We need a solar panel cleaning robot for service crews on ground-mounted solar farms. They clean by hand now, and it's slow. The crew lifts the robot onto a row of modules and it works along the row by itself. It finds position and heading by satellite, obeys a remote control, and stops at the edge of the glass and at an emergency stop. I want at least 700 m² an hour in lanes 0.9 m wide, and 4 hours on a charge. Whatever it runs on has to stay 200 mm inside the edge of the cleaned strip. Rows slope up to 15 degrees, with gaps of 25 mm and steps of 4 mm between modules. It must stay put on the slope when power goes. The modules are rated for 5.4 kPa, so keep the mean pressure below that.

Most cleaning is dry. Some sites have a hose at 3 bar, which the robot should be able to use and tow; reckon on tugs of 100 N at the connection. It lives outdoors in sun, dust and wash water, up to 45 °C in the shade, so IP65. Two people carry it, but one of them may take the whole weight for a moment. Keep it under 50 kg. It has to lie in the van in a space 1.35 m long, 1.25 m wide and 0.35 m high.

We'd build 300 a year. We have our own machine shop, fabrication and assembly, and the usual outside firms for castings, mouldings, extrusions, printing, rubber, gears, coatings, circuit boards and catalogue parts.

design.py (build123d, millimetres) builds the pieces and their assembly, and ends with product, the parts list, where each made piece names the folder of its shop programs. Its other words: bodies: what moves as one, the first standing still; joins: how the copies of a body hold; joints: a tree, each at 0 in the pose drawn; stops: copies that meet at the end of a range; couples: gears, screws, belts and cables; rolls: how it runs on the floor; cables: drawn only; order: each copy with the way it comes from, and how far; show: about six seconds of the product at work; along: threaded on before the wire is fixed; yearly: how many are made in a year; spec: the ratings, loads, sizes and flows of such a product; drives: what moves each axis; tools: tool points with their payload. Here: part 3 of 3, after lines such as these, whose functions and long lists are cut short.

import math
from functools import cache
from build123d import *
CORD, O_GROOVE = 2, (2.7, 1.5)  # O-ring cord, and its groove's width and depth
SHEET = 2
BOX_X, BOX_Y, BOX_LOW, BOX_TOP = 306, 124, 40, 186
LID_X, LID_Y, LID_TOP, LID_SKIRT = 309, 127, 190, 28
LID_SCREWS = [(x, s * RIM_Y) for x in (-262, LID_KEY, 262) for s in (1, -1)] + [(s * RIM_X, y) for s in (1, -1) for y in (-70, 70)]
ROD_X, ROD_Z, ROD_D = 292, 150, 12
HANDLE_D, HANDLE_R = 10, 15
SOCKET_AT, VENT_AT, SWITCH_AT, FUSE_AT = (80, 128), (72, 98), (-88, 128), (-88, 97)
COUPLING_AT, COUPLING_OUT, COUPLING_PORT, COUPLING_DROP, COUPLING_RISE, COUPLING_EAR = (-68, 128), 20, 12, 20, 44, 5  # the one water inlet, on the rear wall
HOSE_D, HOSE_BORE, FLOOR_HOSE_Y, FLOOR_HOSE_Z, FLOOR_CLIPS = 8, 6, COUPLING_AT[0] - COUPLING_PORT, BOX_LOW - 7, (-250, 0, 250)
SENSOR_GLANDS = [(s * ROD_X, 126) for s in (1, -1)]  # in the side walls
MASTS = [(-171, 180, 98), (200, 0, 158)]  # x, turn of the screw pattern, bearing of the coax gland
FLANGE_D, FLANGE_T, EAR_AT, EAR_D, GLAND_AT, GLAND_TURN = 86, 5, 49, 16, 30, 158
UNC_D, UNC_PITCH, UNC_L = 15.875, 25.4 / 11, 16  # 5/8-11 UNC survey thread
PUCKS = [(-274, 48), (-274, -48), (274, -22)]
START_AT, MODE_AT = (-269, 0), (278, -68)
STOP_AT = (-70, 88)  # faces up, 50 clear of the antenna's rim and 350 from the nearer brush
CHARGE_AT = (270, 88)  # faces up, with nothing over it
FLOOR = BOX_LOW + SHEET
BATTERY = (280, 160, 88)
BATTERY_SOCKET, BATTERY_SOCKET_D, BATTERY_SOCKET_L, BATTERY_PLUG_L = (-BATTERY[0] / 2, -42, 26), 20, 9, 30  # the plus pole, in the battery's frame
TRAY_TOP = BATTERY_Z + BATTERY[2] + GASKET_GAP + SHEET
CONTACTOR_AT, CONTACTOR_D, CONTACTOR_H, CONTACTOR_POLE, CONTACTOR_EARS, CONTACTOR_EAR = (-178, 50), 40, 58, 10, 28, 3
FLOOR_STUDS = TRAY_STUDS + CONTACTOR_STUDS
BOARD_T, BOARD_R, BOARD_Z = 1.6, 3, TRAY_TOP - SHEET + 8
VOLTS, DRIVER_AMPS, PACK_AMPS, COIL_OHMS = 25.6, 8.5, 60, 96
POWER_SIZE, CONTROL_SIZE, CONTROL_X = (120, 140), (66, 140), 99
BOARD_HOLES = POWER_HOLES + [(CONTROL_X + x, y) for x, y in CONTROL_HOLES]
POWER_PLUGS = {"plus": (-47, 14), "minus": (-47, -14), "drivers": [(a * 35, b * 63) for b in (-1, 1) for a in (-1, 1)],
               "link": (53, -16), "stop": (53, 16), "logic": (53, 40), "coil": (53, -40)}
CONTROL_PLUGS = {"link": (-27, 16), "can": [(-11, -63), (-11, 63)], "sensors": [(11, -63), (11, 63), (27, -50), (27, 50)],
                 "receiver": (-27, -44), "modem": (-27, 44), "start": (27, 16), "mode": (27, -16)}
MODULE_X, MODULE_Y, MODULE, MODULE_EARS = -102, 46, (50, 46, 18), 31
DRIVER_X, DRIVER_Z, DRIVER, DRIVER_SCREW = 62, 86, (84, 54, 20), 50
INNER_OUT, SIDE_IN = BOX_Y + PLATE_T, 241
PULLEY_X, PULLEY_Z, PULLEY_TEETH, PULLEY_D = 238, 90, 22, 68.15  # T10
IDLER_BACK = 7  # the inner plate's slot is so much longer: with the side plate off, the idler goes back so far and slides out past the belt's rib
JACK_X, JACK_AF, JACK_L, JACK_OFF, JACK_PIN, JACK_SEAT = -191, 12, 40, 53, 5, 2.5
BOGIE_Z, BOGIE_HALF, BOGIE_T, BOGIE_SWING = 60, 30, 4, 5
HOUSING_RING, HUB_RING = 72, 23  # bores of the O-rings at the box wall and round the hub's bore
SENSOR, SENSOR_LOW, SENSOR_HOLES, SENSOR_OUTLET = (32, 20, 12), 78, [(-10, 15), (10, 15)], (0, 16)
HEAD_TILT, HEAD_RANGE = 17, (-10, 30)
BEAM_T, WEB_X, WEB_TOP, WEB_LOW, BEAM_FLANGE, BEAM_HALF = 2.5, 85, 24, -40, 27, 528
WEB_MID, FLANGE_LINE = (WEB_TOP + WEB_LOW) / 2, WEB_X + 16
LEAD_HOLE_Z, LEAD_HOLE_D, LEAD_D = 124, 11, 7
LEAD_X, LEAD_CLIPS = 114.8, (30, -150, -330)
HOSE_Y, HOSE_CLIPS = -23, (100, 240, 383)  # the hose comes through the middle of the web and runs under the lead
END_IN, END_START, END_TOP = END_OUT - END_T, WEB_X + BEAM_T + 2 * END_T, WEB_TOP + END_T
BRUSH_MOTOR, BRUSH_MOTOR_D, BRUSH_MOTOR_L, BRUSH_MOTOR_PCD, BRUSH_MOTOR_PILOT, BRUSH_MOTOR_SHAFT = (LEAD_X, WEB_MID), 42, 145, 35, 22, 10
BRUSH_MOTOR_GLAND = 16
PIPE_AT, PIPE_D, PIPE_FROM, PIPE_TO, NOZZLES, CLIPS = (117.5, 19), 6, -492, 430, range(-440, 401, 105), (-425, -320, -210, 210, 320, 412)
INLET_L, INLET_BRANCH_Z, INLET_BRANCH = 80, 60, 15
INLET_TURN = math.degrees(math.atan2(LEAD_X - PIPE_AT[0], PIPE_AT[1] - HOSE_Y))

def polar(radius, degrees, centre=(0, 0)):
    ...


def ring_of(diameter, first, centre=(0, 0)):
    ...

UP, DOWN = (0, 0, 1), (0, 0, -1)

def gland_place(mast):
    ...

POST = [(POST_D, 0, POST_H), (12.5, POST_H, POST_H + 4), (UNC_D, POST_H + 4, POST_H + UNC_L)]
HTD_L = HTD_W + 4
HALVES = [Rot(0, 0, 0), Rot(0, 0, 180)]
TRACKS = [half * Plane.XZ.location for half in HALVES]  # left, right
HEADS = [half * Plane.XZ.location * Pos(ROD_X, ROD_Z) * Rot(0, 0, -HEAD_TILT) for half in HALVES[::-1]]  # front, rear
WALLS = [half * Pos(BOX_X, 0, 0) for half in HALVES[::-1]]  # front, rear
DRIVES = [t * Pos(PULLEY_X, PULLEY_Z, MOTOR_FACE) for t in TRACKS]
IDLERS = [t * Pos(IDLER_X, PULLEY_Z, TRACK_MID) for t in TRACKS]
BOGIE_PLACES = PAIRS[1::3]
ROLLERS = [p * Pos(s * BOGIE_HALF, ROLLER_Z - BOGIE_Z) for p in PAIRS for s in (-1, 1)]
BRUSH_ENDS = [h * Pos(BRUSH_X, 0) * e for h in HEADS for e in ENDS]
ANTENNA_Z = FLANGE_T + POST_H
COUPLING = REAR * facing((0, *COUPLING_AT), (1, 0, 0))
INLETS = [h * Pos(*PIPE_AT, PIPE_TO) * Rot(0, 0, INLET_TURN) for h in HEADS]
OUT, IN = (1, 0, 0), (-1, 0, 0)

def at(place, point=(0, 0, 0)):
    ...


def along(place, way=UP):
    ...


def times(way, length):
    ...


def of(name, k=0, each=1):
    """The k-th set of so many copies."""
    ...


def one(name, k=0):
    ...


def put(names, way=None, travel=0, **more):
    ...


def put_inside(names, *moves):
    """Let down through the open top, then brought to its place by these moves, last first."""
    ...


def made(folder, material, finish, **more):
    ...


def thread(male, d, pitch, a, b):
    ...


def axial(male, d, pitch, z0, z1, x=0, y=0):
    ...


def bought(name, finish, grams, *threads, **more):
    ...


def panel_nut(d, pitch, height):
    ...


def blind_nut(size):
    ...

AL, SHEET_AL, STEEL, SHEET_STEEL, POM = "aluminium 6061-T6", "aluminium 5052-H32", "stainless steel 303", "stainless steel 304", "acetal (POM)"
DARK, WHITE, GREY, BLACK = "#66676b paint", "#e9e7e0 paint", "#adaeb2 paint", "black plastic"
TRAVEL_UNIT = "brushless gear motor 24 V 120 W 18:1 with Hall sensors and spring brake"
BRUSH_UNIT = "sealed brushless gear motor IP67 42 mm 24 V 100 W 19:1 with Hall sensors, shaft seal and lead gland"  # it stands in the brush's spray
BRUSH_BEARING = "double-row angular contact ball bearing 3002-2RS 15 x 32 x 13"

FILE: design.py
TRACK_BEARINGS = {"Roller": "608-2RS 8 x 22 x 7", "Idler": "6002-2RS 15 x 32 x 9", "Pulley": "6002-2RS 15 x 32 x 9", "Drive": "6005-2RS 25 x 47 x 12"}  # sealed against wash water and sand, and greased for life
ANTENNA_UNIT = "GNSS survey antenna 5/8-11 TNC"
# Screws without a lock nut are bought with a locking patch, which is not drawn
STANDARD = {
    "CLINCH M4": ["Top nut", "Skirt nut", "Bracket nut", "Foot nut", "Cover nut"], "CLINCH M5": ["Web nut"],
    "STUD M4x12": ["Floor stud", "Module stud", "Driver stud"], "STANDOFF M3x8": ["Standoff"], "ISO10511 M4": ["Tray nut", "Module nut", "Driver nut", "Contactor nut"],
    "ISO7380 M3x6": ["Board screw"], "ISO7380 M3x10": ["Hatch screw"], "ISO7380 M3x16": ["Sensor screw"], "ISO4017 M4x10": ["Brush motor screw"],
    "ISO7380 M4x8": ["Fender screw", "Skirt screw", "Top screw", "Bracket screw", "Foot screw", "Cover screw"], "ISO7380 M4x10": ["Lid screw"], "ISO7380 M4x12": ["Roller screw"],
    "ISO7380 M5x12": ["Mount screw", "Block screw", "Coupling screw"], "ISO7380 M5x16": ["Side handle screw", "Beam handle screw"],
    "ISO7380 M5x14": ["Angle screw"], "ISO7380 M6x30": ["Pivot screw"], "ISO7380 M8x22": ["Clamp screw"], "ISO7089 M8": ["Clamp washer"],
    "ISO4762 M5x10": ["Beam screw"], "ISO4762 M5x12": ["Mast screw"], "ISO4762 M5x14": ["Hub screw"], "ISO4762 M5x16": ["Travel motor screw"],
    "ISO10642 M5x12": ["Bogie stop screw"], "ISO10642 M5x16": ["Housing screw"], "ISO10642 M6x16": ["Post screw", "Inner axle screw", "Outer axle screw"],
    f"ISO4026 M5x{JACK_L}": ["Jack screw"], "ISO4026 M4x6": ["Brush pulley screw", "Motor pulley screw"],
}
PIECES = {
    "Tub": made("tub", SHEET_AL, DARK), "Front wall": made("front_wall", SHEET_AL, DARK), "Rear wall": made("rear_wall", SHEET_AL, DARK),
    "Lid": made("lid", SHEET_AL, DARK), "Hatch": made("hatch", SHEET_AL, DARK), "Tray": made("tray", SHEET_AL, "aluminium"),
    "Lid gasket": made("lid_gasket", "foam", "black foam"), "Hatch gasket": made("hatch_gasket", "foam", "black foam"), "Battery pad": made("battery_pad", "foam", "black foam"),
    "Power board": made("power_board", "FR4", "green"), "Controller board": made("controller_board", "FR4", "green"),
    "Cross rod": made("cross_rod", AL, "aluminium"), "Side handle": made("side_handle", SHEET_STEEL, WHITE), "Beam handle": made("beam_handle", SHEET_STEEL, WHITE),
    "Side handle pad": made("handle_pad", AL, "aluminium"), "Beam handle pad": made("handle_pad", AL, "aluminium"), "Antenna flange": made("antenna_flange", AL, DARK),
    "Side handle foot": made("handle_foot", SHEET_STEEL, WHITE), "Beam handle foot": made("handle_foot", SHEET_STEEL, WHITE),
    "Antenna post": made("antenna_post", AL, "aluminium", threads=[axial(True, UNC_D, UNC_PITCH, *POST[-1][1:])]),
    "Inner plate": made("inner_plate", AL, "aluminium"), "Side plate": made("side_plate", AL, WHITE), "Fender": made("fender", SHEET_AL, DARK),
    "Frame axle": made("frame_axle", AL, "aluminium"), "Jack bar": made("jack_bar", STEEL, "stainless steel"),
    "Bogie plate": made("bogie_plate", AL, "aluminium"), "Bogie bush": made("bogie_bush", POM, BLACK), "Bogie stop": made("bogie_stop", STEEL, "stainless steel"),
    "Carrier plate": made("carrier_plate", AL, "aluminium"), "Carrier bush": made("bogie_bush", POM, BLACK),
    "Roller": made("roller", POM, "grey plastic"), "Roller axle": made("roller_axle", STEEL, "stainless steel"),
    "Idler": made("idler", POM, "grey plastic"), "Idler axle": made("idler_axle", STEEL, "stainless steel"),
    "Drive pulley": made("drive_pulley", AL, "aluminium"), "Drive housing": made("drive_housing", AL, "aluminium"),
    "Drive hub": made("drive_hub", STEEL, "stainless steel"), "Pulley stub": made("pulley_stub", STEEL, "stainless steel"),
    "Arm": made("arm", AL, WHITE), "Arm angle": made("arm_angle", "aluminium 6063-T6", WHITE),
    "Pivot sleeve": made("pivot_sleeve", STEEL, "stainless steel"), "Clamp nut": made("clamp_nut", STEEL, "stainless steel"),
    "Beam": made("beam", SHEET_AL, GREY), "Idle bracket": made("idle_bracket", SHEET_AL, GREY), "Drive bracket": made("drive_bracket", SHEET_AL, WHITE),
    "Bearing block": made("bearing_block", AL, "aluminium"), "Brush hub": made("brush_hub", AL, "aluminium"),
    "Idle stub": made("idle_stub", STEEL, "stainless steel"), "Drive stub": made("drive_stub", STEEL, "stainless steel"),
    "Drive cover": made("drive_cover", "ASA", "#e9e7e0 plastic"), "Spray pipe": made("spray_pipe", "copper", "copper"),
    **{name: {"bought": size, "finish": "stainless steel"} for size, names in STANDARD.items() for name in names},
    "Hatch nut": blind_nut(3), "Rim nut": blind_nut(4), "Fender nut": blind_nut(4), "Mount nut": blind_nut(5), "Mast nut": blind_nut(5), "Coupling nut": blind_nut(5),
    "Lid spacer": bought("spacer 4.3 x 7 x 2", "stainless steel", 0.4, material=STEEL), "Hatch spacer": bought("spacer 3.2 x 6 x 2", "stainless steel", 0.3, material=STEEL),
    **{name: {"bought": f"ORING {bore}x{CORD}", "finish": "black rubber", "material": "rubber NBR"} for name, bore in (("Housing O-ring", HOUSING_RING), ("Hub O-ring", HUB_RING), ("Handle seal", HANDLE_D))},

    **{f"{place} bearing {ring}": {"bought": f"stainless deep-groove ball bearing {size}", "finish": "stainless steel"} for place, size in TRACK_BEARINGS.items() for ring in ("outer", "inner")},
    "Brush bearing outer": bought(BRUSH_BEARING, "stainless steel", 30), "Brush bearing inner": bought(BRUSH_BEARING, "stainless steel", 14),
    "Cross pin": bought("spring pin ISO 8752 5 x 50", "stainless steel", 5, material="stainless spring steel 301"),
    **{name: bought("self-adhesive stand-off cable clip 8 mm", BLACK, 2, material="PA6") for name in ("Lead clip", "Hose clip")},
    "Floor clip": bought("self-adhesive cable clip 8 mm", BLACK, 1.5, material="PA6"),
    # Glands, sockets, switches, the fuse holder, pucks and the breather come with their own panel seals, which are not drawn
    "Coax gland": {"bought": "GLAND M12", "finish": "nickel"}, "Sensor gland": {"bought": "GLAND M12", "finish": BLACK},
    "Rod grommet": bought("rubber grommet 12 x 15", "black rubber", 1, material="rubber EPDM"),
    **{name: bought("rubber grommet 8 x 11", "black rubber", 1, material="rubber EPDM") for name in ("Lead grommet", "Hose grommet")},
    "Head socket": bought("panel socket 3 x 25 A and 5 signal poles IP68 M20", "nickel", 25, axial(True, 20, 1, -16, 0), axial(True, 20, 1, 3, 12)),
    "Head plug": bought("keyed cable plug 3 x 25 A and 5 signal poles IP68", "#2c2e33 plastic", 30, axial(False, 20, 1, 0, 9)),
    "Main switch": bought("rotary switch 48 V 10 A IP67 M22", BLACK, 60, axial(True, 22, 1, -12, 0)),
    "Contactor": bought("sealed DC contactor 100 A, coil 24 V 6 W", BLACK, 190),
    "Pole cap": bought("insulating cap for a 10 mm pole", "red plastic", 3, material="PA6"),
    "Battery plug": bought("touch-proof single-pole battery plug 100 A with screw ring M20", "red plastic", 20, axial(False, BATTERY_SOCKET_D, 1, 0, -BATTERY_SOCKET_L)),
    "Fuse holder": bought("panel fuse holder with 3 A slow fuse 5 x 20 IP67 M16", BLACK, 15, axial(True, 16, 1, -10, 0)),
    "Charge socket": bought("charge socket 2-pole 10 A with cap IP68 M16", BLACK, 15, axial(True, 16, 1, -10, 0)),
    "Stop button": bought("latching emergency stop button with two break contacts 30 V 3 A IP65 M16", "red plastic", 30, axial(True, 16, 1, -16, 0)),
    "Start button": bought("push button 30 V 1 A IP67 M12", BLACK, 8, axial(True, 12, 1, -10, 0)),
    "Mode switch": bought("sealed toggle switch 30 V 2 A M6", "nickel", 6, axial(True, 6, 0.75, -SHEET, 7)),
    "Breather": bought("membrane breather IP67 M12", "stainless steel", 15, axial(True, 12, 1, -9, 0)),
    "Edge sensor": bought("ultrasonic sensor 24 V 0.5 W 20-150 mm IP67 32 x 20 x 12", "#d5d4cf plastic", 15),
    "Socket nut": panel_nut(20, 1, 4), "Switch nut": panel_nut(22, 1, 4), "Panel nut": panel_nut(16, 1, 4), "Sensor nut": panel_nut(12, 1.5, 4),
    "Breather nut": panel_nut(12, 1, 3), "Lid nut": panel_nut(12, 1, 3), "Gland nut": panel_nut(12, 1.5, 4), "Mode switch nut": panel_nut(6, 0.75, 3),
    "Battery": bought("LiFePO4 battery pack 25.6 V 30 Ah with BMS protection for 60 A and 120 A peak, 80 A fuse, thermistor and touch-proof plus socket M20", "blue plastic", 6500,
                      thread(True, BATTERY_SOCKET_D, 1, BATTERY_SOCKET, (BATTERY_SOCKET[0] - BATTERY_SOCKET_L, *BATTERY_SOCKET[1:]))),
    "RTK receiver": bought("dual-antenna RTK GNSS receiver with inertial sensor 5 V 2 W", "black paint", 70),
    "Radio modem": bought("4G modem and remote-control receiver 5 V 3 W", "black paint", 70),
    "Motor driver": bought("brushless motor driver 24 V 10 A, 25 A peak, CAN, safe-off input, brake output", "black paint", 160),
    "GNSS antenna": bought(ANTENNA_UNIT, "white plastic", 370, axial(False, UNC_D, UNC_PITCH, 0, UNC_L + 3), axial(True, 11, 0.9, 2, 9, GLAND_AT)),
    "Antenna bumper": bought(ANTENNA_UNIT, "#f07f2e plastic", 12),
    "TNC plug": bought("TNC crimp plug", "nickel", 14, axial(False, 11, 0.9, 0, -7)),
    "Radio antenna": bought("puck antenna 868 MHz and 2.4 GHz M12", "#5c5e63 plastic", 45, axial(True, 12, 1, -10, 0)),
    "Cellular antenna": bought("puck antenna 4G M12", BLACK, 45, axial(True, 12, 1, -10, 0)),
    "Track belt": bought("endless steel-cord timing belt 100 T10-1230 with cross-slit 6 mm rubber face and notched K10 guide rib", "black rubber", 1350, material="rubber"),
    "Shaft seal": bought("shaft seal 28 x 38 x 7", "black rubber", 6, material="rubber NBR"),  # drawn at its fitted size
    "Travel gearmotor": bought(TRAVEL_UNIT, "black paint", 2200), "Travel motor shaft": bought(TRAVEL_UNIT, "steel", 80),
    "Brush gearmotor": bought(BRUSH_UNIT, "black paint", 950, *[axial(False, 4, 0.7, 0, -9, x, y) for x, y in ring_of(BRUSH_MOTOR_PCD, 45)]),
    "Brush motor shaft": bought(BRUSH_UNIT, "steel", 35),
    "Circlip": bought("circlip DIN 471 15 x 1", "stainless steel", 1, material="stainless spring steel 301", flexible=True),
    "Roller shim": bought("shim ring 8 x 12 x 1", "stainless steel", 0.5, material=SHEET_STEEL),
    "Arm bush": bought("polymer plain bush 12 x 14 x 12", "dark grey plastic", 1, material=POM),
    "Key": bought("parallel key DIN 6885 A 4 x 4 x 14", "stainless steel", 2, material=SHEET_STEEL),
    "Motor pulley": bought("timing pulley HTD 24-5M-15", "aluminium", 45, thread(False, 4, 0.7, (0, -5, HTD_L / 2), (0, -16, HTD_L / 2)), material=AL),
    "Brush pulley": bought("timing pulley HTD 20-5M-15", "aluminium", 30, thread(False, 4, 0.7, (0, -6, HTD_L / 2), (0, -13, HTD_L / 2)), material=AL),
    "Brush belt": bought("timing belt HTD 325-5M-15", "black rubber", 20, material="rubber CR"),
    "Brush": bought("tufted nylon roller brush 170 x 1000 on a 50 mm polypropylene core", "#111113 plastic", 1700, material="PA6"),
    "Skirt": bought("strip brush 40 x 1000 in an F holder with a 55 mm flange", "#202022 plastic", 240, material="PA6"),
    "Pipe clip": bought("edge clip for 6 mm pipe", BLACK, 1, material="PA6"),
    "Pipe inlet": bought("compression elbow with strainer, 6 mm pipe to 8 mm hose", BLACK, 8, material="PA6"), "Pipe cap": bought("compression end cap 6 mm", BLACK, 2, material="PA6"),
    "Hose coupling": bought("wall manifold with swivel hose nipple and two 8 mm push-in ports", "aluminium", 100, material=AL),
}

TRACK_NAMES, HEAD_NAMES = ("left", "right"), ("front", "rear")
BODIES, JOINTS, STOPS, COUPLES, DRIVE_LIST = {"frame": []}, [], [], [], []
JOINS = [["Front wall-1", "Tub-1", "weld"], ["Rear wall-1", "Tub-1", "weld"],  # TIG all round; the beads, which also fill the bend reliefs, are not drawn
         ["Lid gasket-1", "Tub-1", "glue"], ["Battery pad-1", "Tub-1", "glue"], ["Battery pad-2", "Tray-1", "glue"]]  # self-adhesive


def hinge(name, on, place, *copies, **more):
    BODIES[name] = [c for group in copies for c in group]
    JOINTS.append({"name": name, "type": "hinge", "on": on, "moves": name, "at": at(place), "axis": along(place), **more})


def join(names, others, how="press"):
    JOINS.extend([a, b, how] for a, b in zip(names, others * len(names) if len(others) == 1 else others))


# Clinch nuts, studs and standoffs are pressed in, and the sheet flows into their undercut
join(of("Rim nut", 0, 10), ["Tub-1"] * 6 + ["Front wall-1" if x < 0 else "Rear wall-1" for x, _ in LID_SCREWS[6:]])
join(of("Mount nut", 0, 10) + of("Fender nut", 0, 6) + of("Floor stud", 0, len(FLOOR_STUDS)) + of("Driver stud", 0, 8), ["Tub-1"])
join(of("Floor clip", 0, len(FLOOR_CLIPS)), ["Tub-1"], "glue")
join(of("Coupling nut", 0, 2), ["Rear wall-1"])
join(of("Rod grommet", 0, 4), ["Tub-1"], "snap")
join(of("Hatch nut", 0, 4), ["Front wall-1"])
join(of("Standoff", 0, len(BOARD_HOLES)) + of("Module stud", 0, 4), ["Tray-1"])
join(of("Mast nut", 0, 6), ["Lid-1"])
join(["Pole cap-1"], ["Contactor-1"])

for k, side in enumerate(TRACK_NAMES):
    track, belt = f"{side} track", one("Track belt", k)
    hinge(track, "frame", DRIVES[k], *[of(n, k) for n in ("Drive pulley", "Drive hub", "Hub O-ring", "Travel motor shaft", "Drive bearing inner", "Pulley bearing outer")], of("Hub screw", k, 4))
    hinge(f"{side} idler", "frame", IDLERS[k], of("Idler", k), of("Idler bearing outer", k, 2))
    DRIVE_LIST.append({"joint": track, "by": [one("Travel gearmotor", k), one("Travel motor shaft", k)], "rated": 7.2, "peak": 18, "speed": 720, "brake": True})  # 206 N a track, 0.44 m/s
    COUPLES.append({"follows": f"{side} idler", "drive": track, "between": [one("Idler", k), one("Drive pulley", k)], "belt": belt})
    join(of("Drive bearing outer", k) + of("Shaft seal", k), of("Drive housing", k))
    join(of("Drive bearing inner", k), of("Drive hub", k), "glue")  # retaining compound
    join(of("Pulley bearing outer", k), of("Drive pulley", k))
    join(of("Side handle foot", k, 2), of("Side handle", k), "weld")  # TIG, round the foot's mouth
    join(of("Idler bearing outer", k, 2), of("Idler", k))  # hot acetal grips less; shoulders and circlips then keep the bearings in, as shims do in the rollers
    join(of("Circlip", k, 2), of("Idler axle", k), "snap")
    bogie, middle = f"bogie {k + 1}", 3 * k + 1
    hinge(bogie, "frame", BOGIE_PLACES[k], of("Bogie plate", k, 2), of("Bogie bush", k, 2), of("Roller axle", middle, 2),
          *[of(n, middle, 4) for n in ("Roller bearing inner", "Roller shim", "Roller screw")], range=[-BOGIE_SWING, BOGIE_SWING], holds_by="load")
    STOPS += [{"joint": bogie, "at": s * BOGIE_SWING, "between": [one("Bogie plate", 2 * k + 1), one("Bogie stop", k)]} for s in (1, -1)]
    join(of("Bogie bush", k, 2), of("Bogie plate", k, 2))
    for c in (2 * k, 2 * k + 1):
        join(of("Carrier bush", c, 4), 2 * of("Carrier plate", c, 2))
    for r in range(6 * k, 6 * k + 6):
        hinge(f"roller {r + 1}", bogie if r // 2 == middle else "frame", ROLLERS[r], of("Roller", r), of("Roller bearing outer", r, 2))
        COUPLES.append({"follows": f"roller {r + 1}", "drive": track, "between": [one("Roller", r), one("Drive pulley", k)], "belt": belt})
        join(of("Roller bearing outer", r, 2), of("Roller", r))

HEAD_SETS = {1: ("Beam", "Lead grommet", "Hose grommet", "Beam handle", "Skirt", "Spray pipe", "Pipe inlet", "Pipe cap", "Idle bracket", "Drive bracket", "Brush gearmotor", "Brush belt", "Drive cover"),
             2: ("Arm", "Arm bush", "Clamp nut", "Clamp washer", "Clamp screw", "Arm angle", "Top nut", "Foot nut", "Foot screw", "Beam handle foot", "Beam handle pad", "Beam handle screw",
                 "Bearing block", "Block screw", "Brush bearing outer", "Cover nut", "Cover screw"), 3: ("Lead clip", "Hose clip"),
             4: ("Angle screw", "Beam screw", "Web nut", "Brush motor screw"), 5: ("Skirt nut", "Skirt screw"), 6: ("Top screw", "Pipe clip"), 8: ("Bracket nut", "Bracket screw")}
for k, end in enumerate(HEAD_NAMES):
    head, roll, motor = f"{end} head", f"{end} brush", f"{end} brush motor"
    hinge(head, "frame", HEADS[k], *[of(n, k, each) for each, names in HEAD_SETS.items() for n in names], range=list(HEAD_RANGE),
          holds_by=[one("Arm", 2 * k), one("Side plate", 1 - k)])
    hinge(roll, head, BRUSH_ENDS[2 * k], *[of(n, k) for n in ("Brush", "Idle stub", "Drive stub", "Key", "Brush pulley", "Brush pulley screw")],
          *[of(n, k, 2) for n in ("Brush hub", "Cross pin", "Brush bearing inner")])
    hinge(motor, head, HEADS[k] * Pos(*BRUSH_MOTOR), *[of(n, k) for n in ("Brush motor shaft", "Motor pulley", "Motor pulley screw")])
    STOPS += [{"joint": head, "at": lift, "between": [one("Clamp nut", 2 * k), one("Side plate", 1 - k)]} for lift in HEAD_RANGE]
    COUPLES.append({"follows": motor, "drive": roll, "between": [one("Motor pulley", k), one("Brush pulley", k)], "belt": one("Brush belt", k)})
    DRIVE_LIST.append({"joint": roll, "by": [one("Brush gearmotor", k), one("Brush motor shaft", k)], "rated": 3.2, "peak": 7, "speed": 1500})  # 250 rpm
    join(of("Web nut", k, 4) + of("Top nut", k, 2) + of("Skirt nut", k, 5), of("Beam", k))
    join(of("Bracket nut", 2 * k, 4) + of("Foot nut", 2 * k), of("Idle bracket", k))
    join(of("Bracket nut", 2 * k + 1, 4) + of("Foot nut", 2 * k + 1) + of("Cover nut", k, 2), of("Drive bracket", k))
    join(of("Lead grommet", k) + of("Hose grommet", k), of("Beam", k), "snap")
    join(of("Lead clip", k, 3) + of("Hose clip", k, 3), of("Beam", k), "glue")
    join(of("Beam handle foot", k, 2), of("Beam handle", k), "weld")
    join(of("Pipe clip", k, len(CLIPS)), of("Beam", k), "clamp")
    join(of("Pipe clip", k, len(CLIPS)), of("Spray pipe", k), "clamp")
    join(of("Pipe inlet", k) + of("Pipe cap", k), of("Spray pipe", k))  # compression fittings: a nut and ferrule hold them, not the press fit
    join(of("Arm bush", k, 2), of("Arm", k, 2))
    join(of("Brush bearing outer", k, 2), of("Bearing block", k, 2))
    join(of("Brush bearing inner", k, 2), of("Idle stub", k) + of("Drive stub", k))
    join(of("Cross pin", k, 2), of("Brush hub", k, 2))


def group(name, steps, way=None, travel=0, **more):
    return [{"group": name, "steps": steps}, put("@" + name, way, travel, **more)]


def bearing(name, k):
    return [one(f"{name} bearing outer", k), one(f"{name} bearing inner", k)]


def handle_steps(name, k, out):
    return group(f"{name.lower()} {k + 1}", [put(of(name, k)), put(of(f"{name} foot", k, 2), times(out, -1), 10)], out, 20)


def box_steps():
    steps = [put("Tub-1"), put("Front wall-1", IN, 30), put("Rear wall-1", OUT, 30),
             *[put_inside(one("Rim nut", i), (0, 0, -6), (-x / 10, -y / 5, 0)) for i, (x, y) in enumerate(LID_SCREWS)],
             put(of("Floor stud", 0, len(FLOOR_STUDS)), DOWN, 15), put_inside(of("Hatch nut", 0, 4), (30, 0, 0)), put_inside(of("Coupling nut", 0, 2), (-30, 0, 0))]
    for k, t in enumerate(TRACKS):
        out, inward = along(t), along(t, DOWN)
        steps += [put_inside(of("Mount nut", k, 5) + of("Fender nut", k, 3), times(inward, 25)), put(of("Driver stud", k, 4), out, 15), put(of("Rod grommet", k, 2), out, 8),
                  put(of("Sensor gland", k, 2), out, 12), *[put_inside(one("Sensor nut", 2 * k + i), times(inward, 10), times(along(t, way), 30), times(inward, 20)) for i, way in enumerate((IN, OUT))],
                  put(of("Handle seal", k, 2), out, 5), *handle_steps("Side handle", k, out),
                  put_inside(of("Side handle pad", k, 2), times(inward, 25)), put_inside(of("Side handle screw", k, 2), times(inward, 30))]
    return steps + [put("Hatch gasket-1", IN, 10), put(of("Hatch spacer", 0, 4), IN, 6), put("Hatch-1", IN, 10), put(of("Hatch screw", 0, 4), IN, 12),
                    put("Fuse holder-1", IN, 30), put_inside("Panel nut-1", (35, 0, 0)),
                    put("Hose coupling-1", OUT, 10), put(of("Coupling screw", 0, 2), OUT, 15), put(of("Floor clip", 0, len(FLOOR_CLIPS)), DOWN, 8)]


def pair_steps(pair, plates, bushes, out, inward):
    """Two rollers between their plates. plates and bushes alternate: outer, inner."""
    steps = [put(plates[1]), put(bushes[1::2], inward, 8)]
    for r in (2 * pair, 2 * pair + 1):
        steps += group(f"roller {r + 1}", [put(of("Roller", r)), put(bearing("Roller", 2 * r), out, 10), put(bearing("Roller", 2 * r + 1), inward, 10), put(of("Roller axle", r), out, 90),
                                           put(one("Roller shim", 2 * r), out, 5), put(one("Roller shim", 2 * r + 1), inward, 5)], out, 10)
        steps.append(put(one("Roller screw", 2 * r + 1), inward, 15))
    steps += [put(plates[0], out, 10), put(bushes[::2], out, 8), put([one("Roller screw", 4 * pair + i) for i in (0, 2)], out, 15)]
    return group(f"roller pair {pair + 1}", steps, out, 120)


def track_steps(k):
    out, inward = along(TRACKS[k]), along(TRACKS[k], DOWN)
    steps = group(f"inner plate {k + 1}", [put(of("Inner plate", k)), put(of("Bogie stop", k) + of("Frame axle", k, 5) + of("Jack bar", k), out, 10),
                                           put(of("Inner axle screw", k, 6) + of("Bogie stop screw", k), inward, 20)], out, 20)
    steps += [put(of("Mount screw", k, 5), out, 15), put(of("Motor driver", k, 2), path=[times(inward, 25), times(UP, 140)]), put_inside(of("Driver nut", k, 4), times(inward, 25))]
    steps += group(f"drive {k + 1}", [put(of("Drive housing", k)), put(bearing("Drive", k), inward, 20), put(of("Shaft seal", k) + of("Housing O-ring", k), out, 10),
                                      put(of("Travel gearmotor", k) + of("Travel motor shaft", k), inward, 35), put(of("Travel motor screw", k, 4), inward, 170)], path=[times(inward, 35), times(UP, 150)])
    steps.append(put(of("Housing screw", k, 4), out, 20))
    steps += group(f"pulley {k + 1}", [put(of("Drive pulley", k)), put(of("Hub O-ring", k), inward, 15), put(of("Drive hub", k), inward, 15), put(of("Hub screw", k, 4), inward, 20),
                                       put(bearing("Pulley", k), out, 12), put(of("Pulley stub", k), out, 18)], out, 140)
    steps += pair_steps(3 * k + 1, of("Bogie plate", k, 2), of("Bogie bush", k, 2), out, inward)
    for i in (0, 1):
        steps += pair_steps(3 * k + 2 * i, of("Carrier plate", 2 * k + i, 2), of("Carrier bush", 2 * k + i, 4), out, inward)
    # The belt is endless, and goes on slack while the idler is out
    steps.append(put(of("Track belt", k), in_place="wound"))
    steps += group(f"idler {k + 1}", [put(of("Idler", k)), put(bearing("Idler", 2 * k), out, 12), put(bearing("Idler", 2 * k + 1), inward, 12), put(of("Idler axle", k), out, 110),
                                      put(one("Circlip", 2 * k), out, 18), put(one("Circlip", 2 * k + 1), inward, 18)], path=[times(along(TRACKS[k], OUT), IDLER_BACK), times(out, 125)])
    return steps + [put(of("Fender", k), out, 120), put(of("Fender screw", k, 3), out, 12)]


def frame_steps():
    left, right = along(TRACKS[0]), along(TRACKS[1])
    steps = [put(of("Cross rod", 0, 2), left, 490)]
    for k, out in enumerate((left, right)):
        pair = (1 - k, 2 + k)  # the front head's and the rear head's arm on this side
        mine = lambda name: [one(name, i) for i in pair]
        steps += [put(of("Side plate", k), out, 15), put(of("Outer axle screw", k, 6), out, 20), put(of("Jack screw", k, 2), along(TRACKS[k], IN), JACK_L + 10),
                  put(of("Edge sensor", k, 2), out, 10), put(of("Sensor screw", k, 4), out, 20),
                  put(mine("Arm"), out, 10), put(mine("Arm bush"), out, 15), put(mine("Pivot sleeve"), out, 20), put(mine("Pivot screw"), out, 35),
                  put(mine("Clamp nut"), path=[times(out, -8), times(UP, 60)]), put(mine("Clamp washer"), out, 5), put(mine("Clamp screw"), out, 25),
                  put(mine("Arm angle"), out, 10), put([n for i in pair for n in of("Angle screw", i, 2)], out, 18)]
    return steps


def electric_steps():
    steps = [put(["Head socket-1", "Main switch-1", "Breather-1"], IN, 35), put_inside(["Socket nut-1", "Breather nut-1"], (40, 0, 0)),
             put_inside("Switch nut-1", (30, 0, 0), (0, 0, 5)),
             put("Head socket-2", OUT, 35), put_inside("Socket nut-2", (-40, 0, 0)), put("Contactor-1", UP, 150), put(of("Contactor nut", 0, 2), UP, 15), put("Battery pad-1", UP, 150), put("Battery-1", UP, 150)]
    steps += group("tray", [put("Tray-1"), put(of("Standoff", 0, len(BOARD_HOLES)) + of("Module stud", 0, 4), DOWN, 15), put("Battery pad-2", DOWN, 100),
                            put(["Power board-1", "Controller board-1", "RTK receiver-1", "Radio modem-1"], UP, 20), put(of("Board screw", 0, len(BOARD_HOLES)) + of("Module nut", 0, 4), UP, 15)], UP, 150)
    steps += [put(of("Tray nut", 0, 4), UP, 15), put("Pole cap-1", UP, 20), put_inside("Battery plug-1", (-20, 0, 0)), put("Lid gasket-1", UP, 10), put(of("Lid spacer", 0, 10), UP, 6)]
    lid_steps = [put("Lid-1"), put(of("Mast nut", 0, 6), DOWN, 6)]
    for k in range(2):
        lid_steps += group(f"mast {k + 1}", [put(of("Antenna flange", k)), put(of("Antenna post", k), UP, 10), put(of("Post screw", k), DOWN, 20)], UP, 10)
        lid_steps += [put(of("Mast screw", k, 3) + of("Coax gland", k), UP, 15), put(of("GNSS antenna", k) + of("Antenna bumper", k), UP, 25), put(of("TNC plug", k), DOWN, 10)]
    lid_steps += [put(of("Radio antenna", 0, 2) + ["Cellular antenna-1", "Start button-1", "Charge socket-1", "Stop button-1"], UP, 30),
                  put(of("Lid nut", 0, 4) + of("Gland nut", 0, 2) + ["Panel nut-2", "Panel nut-3", "Mode switch-1"], DOWN, 30), put("Mode switch nut-1", UP, 20)]
    return steps + group("lid", lid_steps, UP, 40) + [put(of("Lid screw", 0, 10), UP, 15)]


def head_steps(k):
    h = HEADS[k]
    idle, drive, ahead, back, up, down = (along(h, way) for way in (UP, DOWN, OUT, IN, (0, 1, 0), (0, -1, 0)))
    steps = [put(of("Beam", k)), put(of("Web nut", k, 4), ahead, 8), put(of("Top nut", k, 2), down, 6), put(of("Skirt nut", k, 5), up, 6),
             put(of("Lead grommet", k) + of("Hose grommet", k) + of("Lead clip", k, 3) + of("Hose clip", k, 3), ahead, 30),
             *handle_steps("Beam handle", k, up), put(of("Beam handle pad", k, 2), down, 8), put(of("Beam handle screw", k, 2), down, 20), put(of("Skirt", k), down, 10), put(of("Skirt screw", k, 5), down, 12)]
    steps += group(f"pipe {k + 1}", [put(of("Spray pipe", k)), put(of("Pipe clip", k, len(CLIPS)), idle, PIPE_TO - CLIPS[0] + 10), put(of("Pipe inlet", k), idle, 15), put(of("Pipe cap", k), drive, 15)], ahead, 10)
    steps += group(f"idle bracket {k + 1}", [put(of("Idle bracket", k)), put(of("Bracket nut", 2 * k, 4), ahead, 5), put(of("Foot nut", 2 * k), up, 5)], idle, 60)
    roll = [put(of("Brush", k))]
    for i, stub, out, inward in ((2 * k, "Idle stub", idle, drive), (2 * k + 1, "Drive stub", drive, idle)):
        roll += group(f"brush hub {i + 1}", [put(one("Brush hub", i)), put(of(stub, k), out, 45), put(one("Cross pin", i), ahead, 55)], out, 45)
        roll += group(f"bearing block {i + 1}", [put(one("Bearing block", i)), put(bearing("Brush", i), out, 12)], out, 45)
    steps += group(f"brush {k + 1}", roll, path=[times(drive, 8), times(ahead, 150)])
    steps += group(f"brush drive {k + 1}", [put(of("Drive bracket", k)), put(of("Bracket nut", 2 * k + 1, 4), ahead, 5), put(of("Foot nut", 2 * k + 1) + of("Cover nut", k, 2), up, 5),
                                            put(of("Brush gearmotor", k) + of("Brush motor shaft", k), idle, 60), put(of("Brush motor screw", k, 4), drive, 15)], drive, 150)
    steps += [put(of("Bracket screw", k, 8), back, 10), put(of("Top screw", k, 6), up, 12), put(of("Foot screw", k, 2), down, 12),
              put(one("Block screw", 2 * k), idle, 15), put(one("Block screw", 2 * k + 1), drive, 15),
              put(of("Key", k), ahead, 6), put(of("Brush pulley", k) + of("Motor pulley", k), drive, 25), put(of("Brush pulley screw", k) + of("Motor pulley screw", k), up, 18),
              put(of("Brush belt", k), in_place="wound"),  # it is endless, and slides on with the two pulleys in it
              put(of("Drive cover", k), drive, 60), put(of("Cover screw", k, 2), down, 10)]
    return [put(of("Head plug", k), along(WALLS[k], OUT), 15)] + group(f"head {k + 1}", steps, ahead, 30) + [put(of("Beam screw", k, 4), back, 12)]


ORDER = box_steps() + track_steps(0) + track_steps(1) + frame_steps() + electric_steps() + head_steps(0) + head_steps(1)


def run(body, points, d, place=Pos()):
    """A cable's points and directions along a line of corners, each rounded to 3.3 diameters."""
    points = [Vector(*at(place, p)) for p in points]
    ways = [(b - a).normalized() for a, b in zip(points, points[1:])]
    stations = [(points[0], ways[0])]
    for corner, a, b in zip(points[1:], ways, ways[1:]):
        half, radius = math.radians(a.get_angle(b)) / 2, 3.3 * d
        stations += [(corner - a * radius * math.tan(half), a), (corner + (b - a).normalized() * radius * (1 / math.cos(half) - 1), (a + b).normalized()), (corner + b * radius * math.tan(half), b)]
    stations.append((points[-1], ways[-1]))
    apart = [s for s, before in zip(stations, [None] + stations) if not before or (s[0] - before[0]).length > 0.5]
    return [[body, [round(v, 2) for v in p], [round(v, 4) for v in way]] for p, way in apart]


def cable(d, points, finish="black rubber", place=Pos()):
    return {"d": d, "finish": finish, "through": run("frame", points, d, place)}


def arch(a, b, height, *between):
    """Up from one plug, across at that height, and down into another."""
    return [a, (*a[:2], height), *[(*p, height) for p in between], (*b[:2], height), b]


def control_plug(point):
    return (CONTROL_X + point[0], point[1], PLUG_Z)


# Rails and leads
# 25.6 V, 60 A and 120 A for 5 s: battery (own BMS and 80 A fuse) -> plug in the plus lead -> 100 A contactor -> power board's studs J1 and J8, by 10 mm2. The four drivers take 34 A, and 84 A for a second.
# 25.6 V, 8.5 A each at most, 21 A for a second: four 20 A fuses -> J2..J5 -> the four drivers, by 2 x 1.5 mm2. Each travel driver feeds its motor's three phases, Hall sensors and brake by one lead;
#     each brush driver feeds a 25 A head socket, and from there plug and lead (3 x 1.5 + 5 x 0.14 mm2) reach the motor's phases and Hall sensors.
# 25.6 V, 1 A logic: the contactor's battery pole -> a short 1.5 mm2 lead -> 3 A fuse in the front wall -> main switch -> power board J9 -> link lead -> controller J1 -> four edge sensors, and the converters. No drive's fuse lies in it.
# 5 V, 1.5 A: controller U1 -> RTK receiver and radio modem, each with a serial line, on five-pin plugs J8 and J9 of one pin-out. 3.3 V, 0.3 A: U2 -> microcontroller and CAN.
# Main switch: it feeds the logic, both coils and the safe-off line. Turned off, it drops the contactor, which parts the drives from the battery, whatever the controller does.
# Start: relay K2 charges the drivers through 10 ohms; the controller closes the contactor (coil on J10) once their rail is within 2 V of the battery, and not if it was live before.
# Stop: the button's first contact feeds the coils of contactor and K2. Its second feeds the drivers' safe-off inputs and a controller input. Either stops all four motors, and the brakes close.
# CAN and safe-off: controller -> rear driver -> front driver on each side. Start button and mode switch go to controller inputs.
# Charging, 29.2 V, 6 A: charge socket -> the battery's charge port. Coax: GNSS antennas -> receiver; three pucks -> modem.
# Water, for wet work: the site's hose, shut at its pump -> hose coupling -> an 8 x 6 hose to each head -> pipe inlet. The coupling takes the hose's drag.
# Each lead ends in a plug or terminal. The ties that hold the harness to the tray, and the slack that lets the lid be laid aside, are not drawn
PLUG_Z, TERMINAL_Z, STUD_Z = BOARD_Z + BOARD_T + 7, BOARD_Z + BOARD_T + 4, BOARD_Z + BOARD_T + 8
MODULE_TOP, DRIVER_TOP, DRIVER_Y = TRAY_TOP + MODULE[2], DRIVER_Z + DRIVER[1] / 2, BOX_Y - SHEET - DRIVER[2] / 2
BATTERY_END, DRIVER_END, STUD_X, SWITCH_BACK = -BATTERY[0] / 2, DRIVER_X + DRIVER[0] / 2, POWER_PLUGS["plus"][0] - 4, 30 - BOX_X
OUTLET_Y, TNC_Z, POLE_Z, PORT_Z = DRIVER_Y - 5.5, LID_TOP + ANTENNA_Z - 15, FLOOR + CONTACTOR_H + 12, COUPLING_AT[1] - COUPLING_DROP
POLES = [(CONTACTOR_AT[0], CONTACTOR_AT[1] + s * CONTACTOR_POLE, POLE_Z) for s in (1, -1)]
LOGIC_TAP = (POLES[0][0] - 5, POLES[0][1], POLE_Z - 3)  # a second lug on the contactor's battery pole
FUSE_TAB, PORT_X, HOSE_BEND = (22 - BOX_X, -FUSE_AT[0], FUSE_AT[1]), BOX_X + COUPLING_OUT, WEB_X - 32


def power_plug(name):
    return (*POWER_PLUGS[name], PLUG_Z)


def sensor_lead(a, b, inside, plug):
    """From the sensor at the corner with these signs of x and y, across past the belt's end, through its gland and along the box."""
    x, outlet, gland = a * ROD_X, SENSOR_LOW + SENSOR_OUTLET[1], SENSOR_GLANDS[0][1]
    points = [(x, b * SIDE_IN, outlet), (x, b * (SIDE_IN - 10), outlet), (x, b * (SIDE_IN - 30), gland), (x, b * 103, gland), (a * 245, b * 103, 160)]
    return cable(3, [*points, *inside, (*control_plug(plug)[:2], inside[-1][2]), control_plug(plug)], "grey rubber")


def hose(k, first, corners):
    """From a port of the coupling, in a loop that lets the head swing, through the web and along the channel to the pipe's inlet."""
    turn = INLET_BRANCH_Z + PIPE_TO
    mouth = polar(INLET_BRANCH, INLET_TURN - 90, PIPE_AT)
    in_beam = [(WEB_X, HOSE_Y, 0), (LEAD_X, HOSE_Y, 0), (LEAD_X, HOSE_Y, turn), (*mouth, turn)]
    loop = run("frame", [first, *corners, at(HEADS[k], (HOSE_BEND, HOSE_Y, 0)), at(HEADS[k], in_beam[0])], HOSE_D)
    return {"d": HOSE_D, "finish": "black plastic", "through": loop[:-4] + run(f"{HEAD_NAMES[k]} head", in_beam, HOSE_D, HEADS[k])}


CABLES = [
    cable(6.5, [(BATTERY_END - BATTERY_PLUG_L, BATTERY_SOCKET[1], 70), (-195, BATTERY_SOCKET[1], 70), (-195, BATTERY_SOCKET[1], 145), (*POLES[0][:2], 145), POLES[0]], "red rubber"),
    cable(3, [LOGIC_TAP, (-198, LOGIC_TAP[1], LOGIC_TAP[2]), (-216, LOGIC_TAP[1], 126), (FUSE_TAB[0], LOGIC_TAP[1], 126), (FUSE_TAB[0], LOGIC_TAP[1], FUSE_TAB[2]), (FUSE_TAB[0], FUSE_TAB[1] - 6, FUSE_TAB[2])], "red rubber"),
    cable(6.5, [POLES[1], (-165, POWER_PLUGS["plus"][1], STUD_Z), (STUD_X, POWER_PLUGS["plus"][1], STUD_Z)], "red rubber"),
    cable(6.5, [(BATTERY_END, -62, 70), (-172, -62, 70), (-172, -62, STUD_Z - 20), (-160, POWER_PLUGS["minus"][1], STUD_Z), (STUD_X, POWER_PLUGS["minus"][1], STUD_Z)]),
    cable(2, [(*FUSE_TAB[:2], SWITCH_AT[1] - 10), (*FUSE_TAB[:2], FUSE_TAB[2] + 6)], "red rubber"),
    cable(2, [(SWITCH_BACK, -SWITCH_AT[0], SWITCH_AT[1]), (-262, -SWITCH_AT[0], SWITCH_AT[1]), (-240, 26, 156), (-150, 20, 168), (-70, 20, 168), (*POWER_PLUGS["logic"], 168), power_plug("logic")], "red rubber"),
    cable(3, [(CONTACTOR_AT[0], CONTACTOR_AT[1] - CONTACTOR_D / 2, 70), (CONTACTOR_AT[0], 0, 70), (-172, 0, 166), (-70, -12, 166), (*POWER_PLUGS["coil"], 166), power_plug("coil")], "yellow rubber"),
    cable(4.5, [(*CHARGE_AT, LID_TOP - 10), (*CHARGE_AT, 148), (190, 60, 148), (190, 60, 70), (-BATTERY_END, 60, 70)]),
    *[cable(6.5, [(x, y + math.copysign(5, y), TERMINAL_Z), (x, math.copysign(106, y), TERMINAL_Z), (x, math.copysign(106, y), DRIVER_TOP)]) for x, y in POWER_PLUGS["drivers"]],
    *[cable(LEAD_D, [(DRIVER_END, -OUTLET_Y, PULLEY_Z), (152, -OUTLET_Y, PULLEY_Z), (152, 20, PULLEY_Z), (PULLEY_X - 34, 20, PULLEY_Z)], place=half) for half in HALVES],
    *[cable(LEAD_D, [(DRIVER_END, OUTLET_Y, 95), (160, OUTLET_Y, 95), (220, *SOCKET_AT), (BOX_X - 16, *SOCKET_AT)], place=half) for half in HALVES],
    *[{"d": LEAD_D, "finish": "#2c2e33 rubber", "through": run("frame", [(41, *SOCKET_AT), (64.1, *SOCKET_AT), (64.1, SOCKET_AT[0] - 23.1, SOCKET_AT[1])], LEAD_D, WALLS[k])
       + run(f"{end} head", [(61, WEB_MID, LEAD_HOLE_Z - 24), (61, WEB_MID, LEAD_HOLE_Z), (LEAD_X, WEB_MID, LEAD_HOLE_Z), (LEAD_X, WEB_MID, BRUSH_MOTOR_L + BRUSH_MOTOR_GLAND - END_IN)], LEAD_D, HEADS[k])}
      for k, end in enumerate(HEAD_NAMES)],
    *[cable(4, arch(control_plug(p), (CONTROL_X + p[0], math.copysign(DRIVER_Y, p[1]), DRIVER_TOP), 166), "grey rubber") for p in CONTROL_PLUGS["can"]],
    *[cable(4, arch((55, s * 113, DRIVER_TOP), (-55, s * 113, DRIVER_TOP), 132), "grey rubber") for s in (1, -1)],
    *[sensor_lead(-1, b, [(-150, b * 103, 172), (60, b * 103, 172)], p) for b, p in zip((-1, 1), CONTROL_PLUGS["sensors"][:2])],
    *[sensor_lead(1, b, [(170, b * 95, 168)], p) for b, p in zip((-1, 1), CONTROL_PLUGS["sensors"][2:])],
    cable(4, arch(power_plug("link"), control_plug(CONTROL_PLUGS["link"]), 166)),
    cable(4, [(STOP_AT[0] + 8, STOP_AT[1], LID_TOP - 24), (-30, STOP_AT[1], 172), (15, 60, 172), (*POWER_PLUGS["stop"], 172), power_plug("stop")], "yellow rubber"),
    *[cable(4, arch((MODULE_X + 15, s * 44, MODULE_TOP), control_plug(CONTROL_PLUGS[name]), 177), "grey rubber") for s, name in ((-1, "receiver"), (1, "modem"))],
    cable(3, [(MODULE_X - 15, -36, MODULE_TOP), (MODULE_X - 15, -36, 173), (*gland_place(MASTS[0]), 173), (*gland_place(MASTS[0]), TNC_Z)]),
    cable(3, [(MODULE_X, -34, MODULE_TOP), (MODULE_X, -34, 181), (110, -30, 181), (140, 0, 175), (*gland_place(MASTS[1]), 175), (*gland_place(MASTS[1]), TNC_Z)]),
    *[cable(3, [(x, y, LID_TOP - 10), (x, y, 168), (-200, 47 + y / 6, 168), (MODULE_X - 15, 47 + y / 6, 168), (MODULE_X - 15, 47 + y / 6, MODULE_TOP)]) for x, y in PUCKS[:2]],
    cable(3, [(*PUCKS[2], LID_TOP - 10), (*PUCKS[2], 168), (200, 34, 168), (150, 34, 181), (MODULE_X, 34, 181), (MODULE_X, 34, MODULE_TOP)]),
    cable(3, [(*START_AT, LID_TOP - 16), (*START_AT, 162), (-200, 10, 162), (-150, 10, 180), (*control_plug(CONTROL_PLUGS["start"])[:2], 180), control_plug(CONTROL_PLUGS["start"])], "grey rubber"),
    cable(3, [(*MODE_AT, LID_TOP - 14), (*MODE_AT, 164), (200, -16, 164), (*control_plug(CONTROL_PLUGS["mode"])[:2], 164), control_plug(CONTROL_PLUGS["mode"])], "grey rubber"),
    hose(0, (PORT_X, FLOOR_HOSE_Y, PORT_Z), [(PORT_X, FLOOR_HOSE_Y, FLOOR_HOSE_Z), (-PORT_X, FLOOR_HOSE_Y, FLOOR_HOSE_Z), (-PORT_X, 0, FLOOR_HOSE_Z)]),
    hose(1, (PORT_X, COUPLING_AT[0] + COUPLING_PORT, PORT_Z), [(PORT_X, COUPLING_AT[0] + COUPLING_PORT, 50), (PORT_X, 0, 50)]),
]

product = {
    "name": "Tracked solar panel cleaning robot",
    "yearly": 300,
    "pieces": PIECES,
    "bodies": BODIES,
    "joins": JOINS,
    "joints": JOINTS,
    "stops": STOPS,
    "couples": COUPLES,
    "drives": DRIVE_LIST,
    "rolls": {"along": [-1, 0, 0], "wheels": [[f"{side} track", one("Drive pulley", k)] for k, side in enumerate(TRACK_NAMES)]},
    "tools": [{"on": one("Brush", k), "at": at(BRUSH_ENDS[2 * k]), "payload_kg": 0} for k in range(2)],
    "cables": CABLES,
    "order": ORDER,
    "show": [{"move": {"front head": 25, "rear head": 25}, "seconds": 1}, {"move": {"front head": 0, "rear head": 0}, "seconds": 1},
             {"move": {"roll": 600, "front brush": 3600, "rear brush": 3600}, "seconds": 2.5, "steady": True},
             {"move": {"roll": 0, "front brush": 7200, "rear brush": 7200}, "seconds": 2.5, "steady": True}],
    "spec": {"grams": 40000, "size": [1180, 1126, 315], "volts": VOLTS, "watts": 170, "ip": 65, "run_hours": 4,
             "loads": [{"on": "Side handle-1", "newtons": 425, "way": list(UP)}, {"on": "Beam handle-1", "newtons": 215, "way": list(UP)},  # carried by one side handle, or by both heads
                       {"on": "Hose coupling-1", "newtons": 100, "way": [0, 1, 0]}, {"joint": "left track", "newton_metres": 18}, {"joint": "front brush", "newton_metres": 7}],
             "flows": [{"of": "water", "bar": 3, "bore": 5, "in": at(COUPLING, (0, COUPLING_RISE - 2, COUPLING_OUT)), "out": at(COUPLING, (COUPLING_PORT, 2 - COUPLING_DROP, COUPLING_OUT))},
                       *[{"of": "water", "bar": 3, "bore": 0.7, "in": at(i, (0, 2 - INLET_BRANCH, INLET_BRANCH_Z)), "out": at(h, (PIPE_AT[0] + PIPE_D / 2 - 0.5, PIPE_AT[1], NOZZLES[0]))} for i, h in zip(INLETS, HEADS)]]},
}
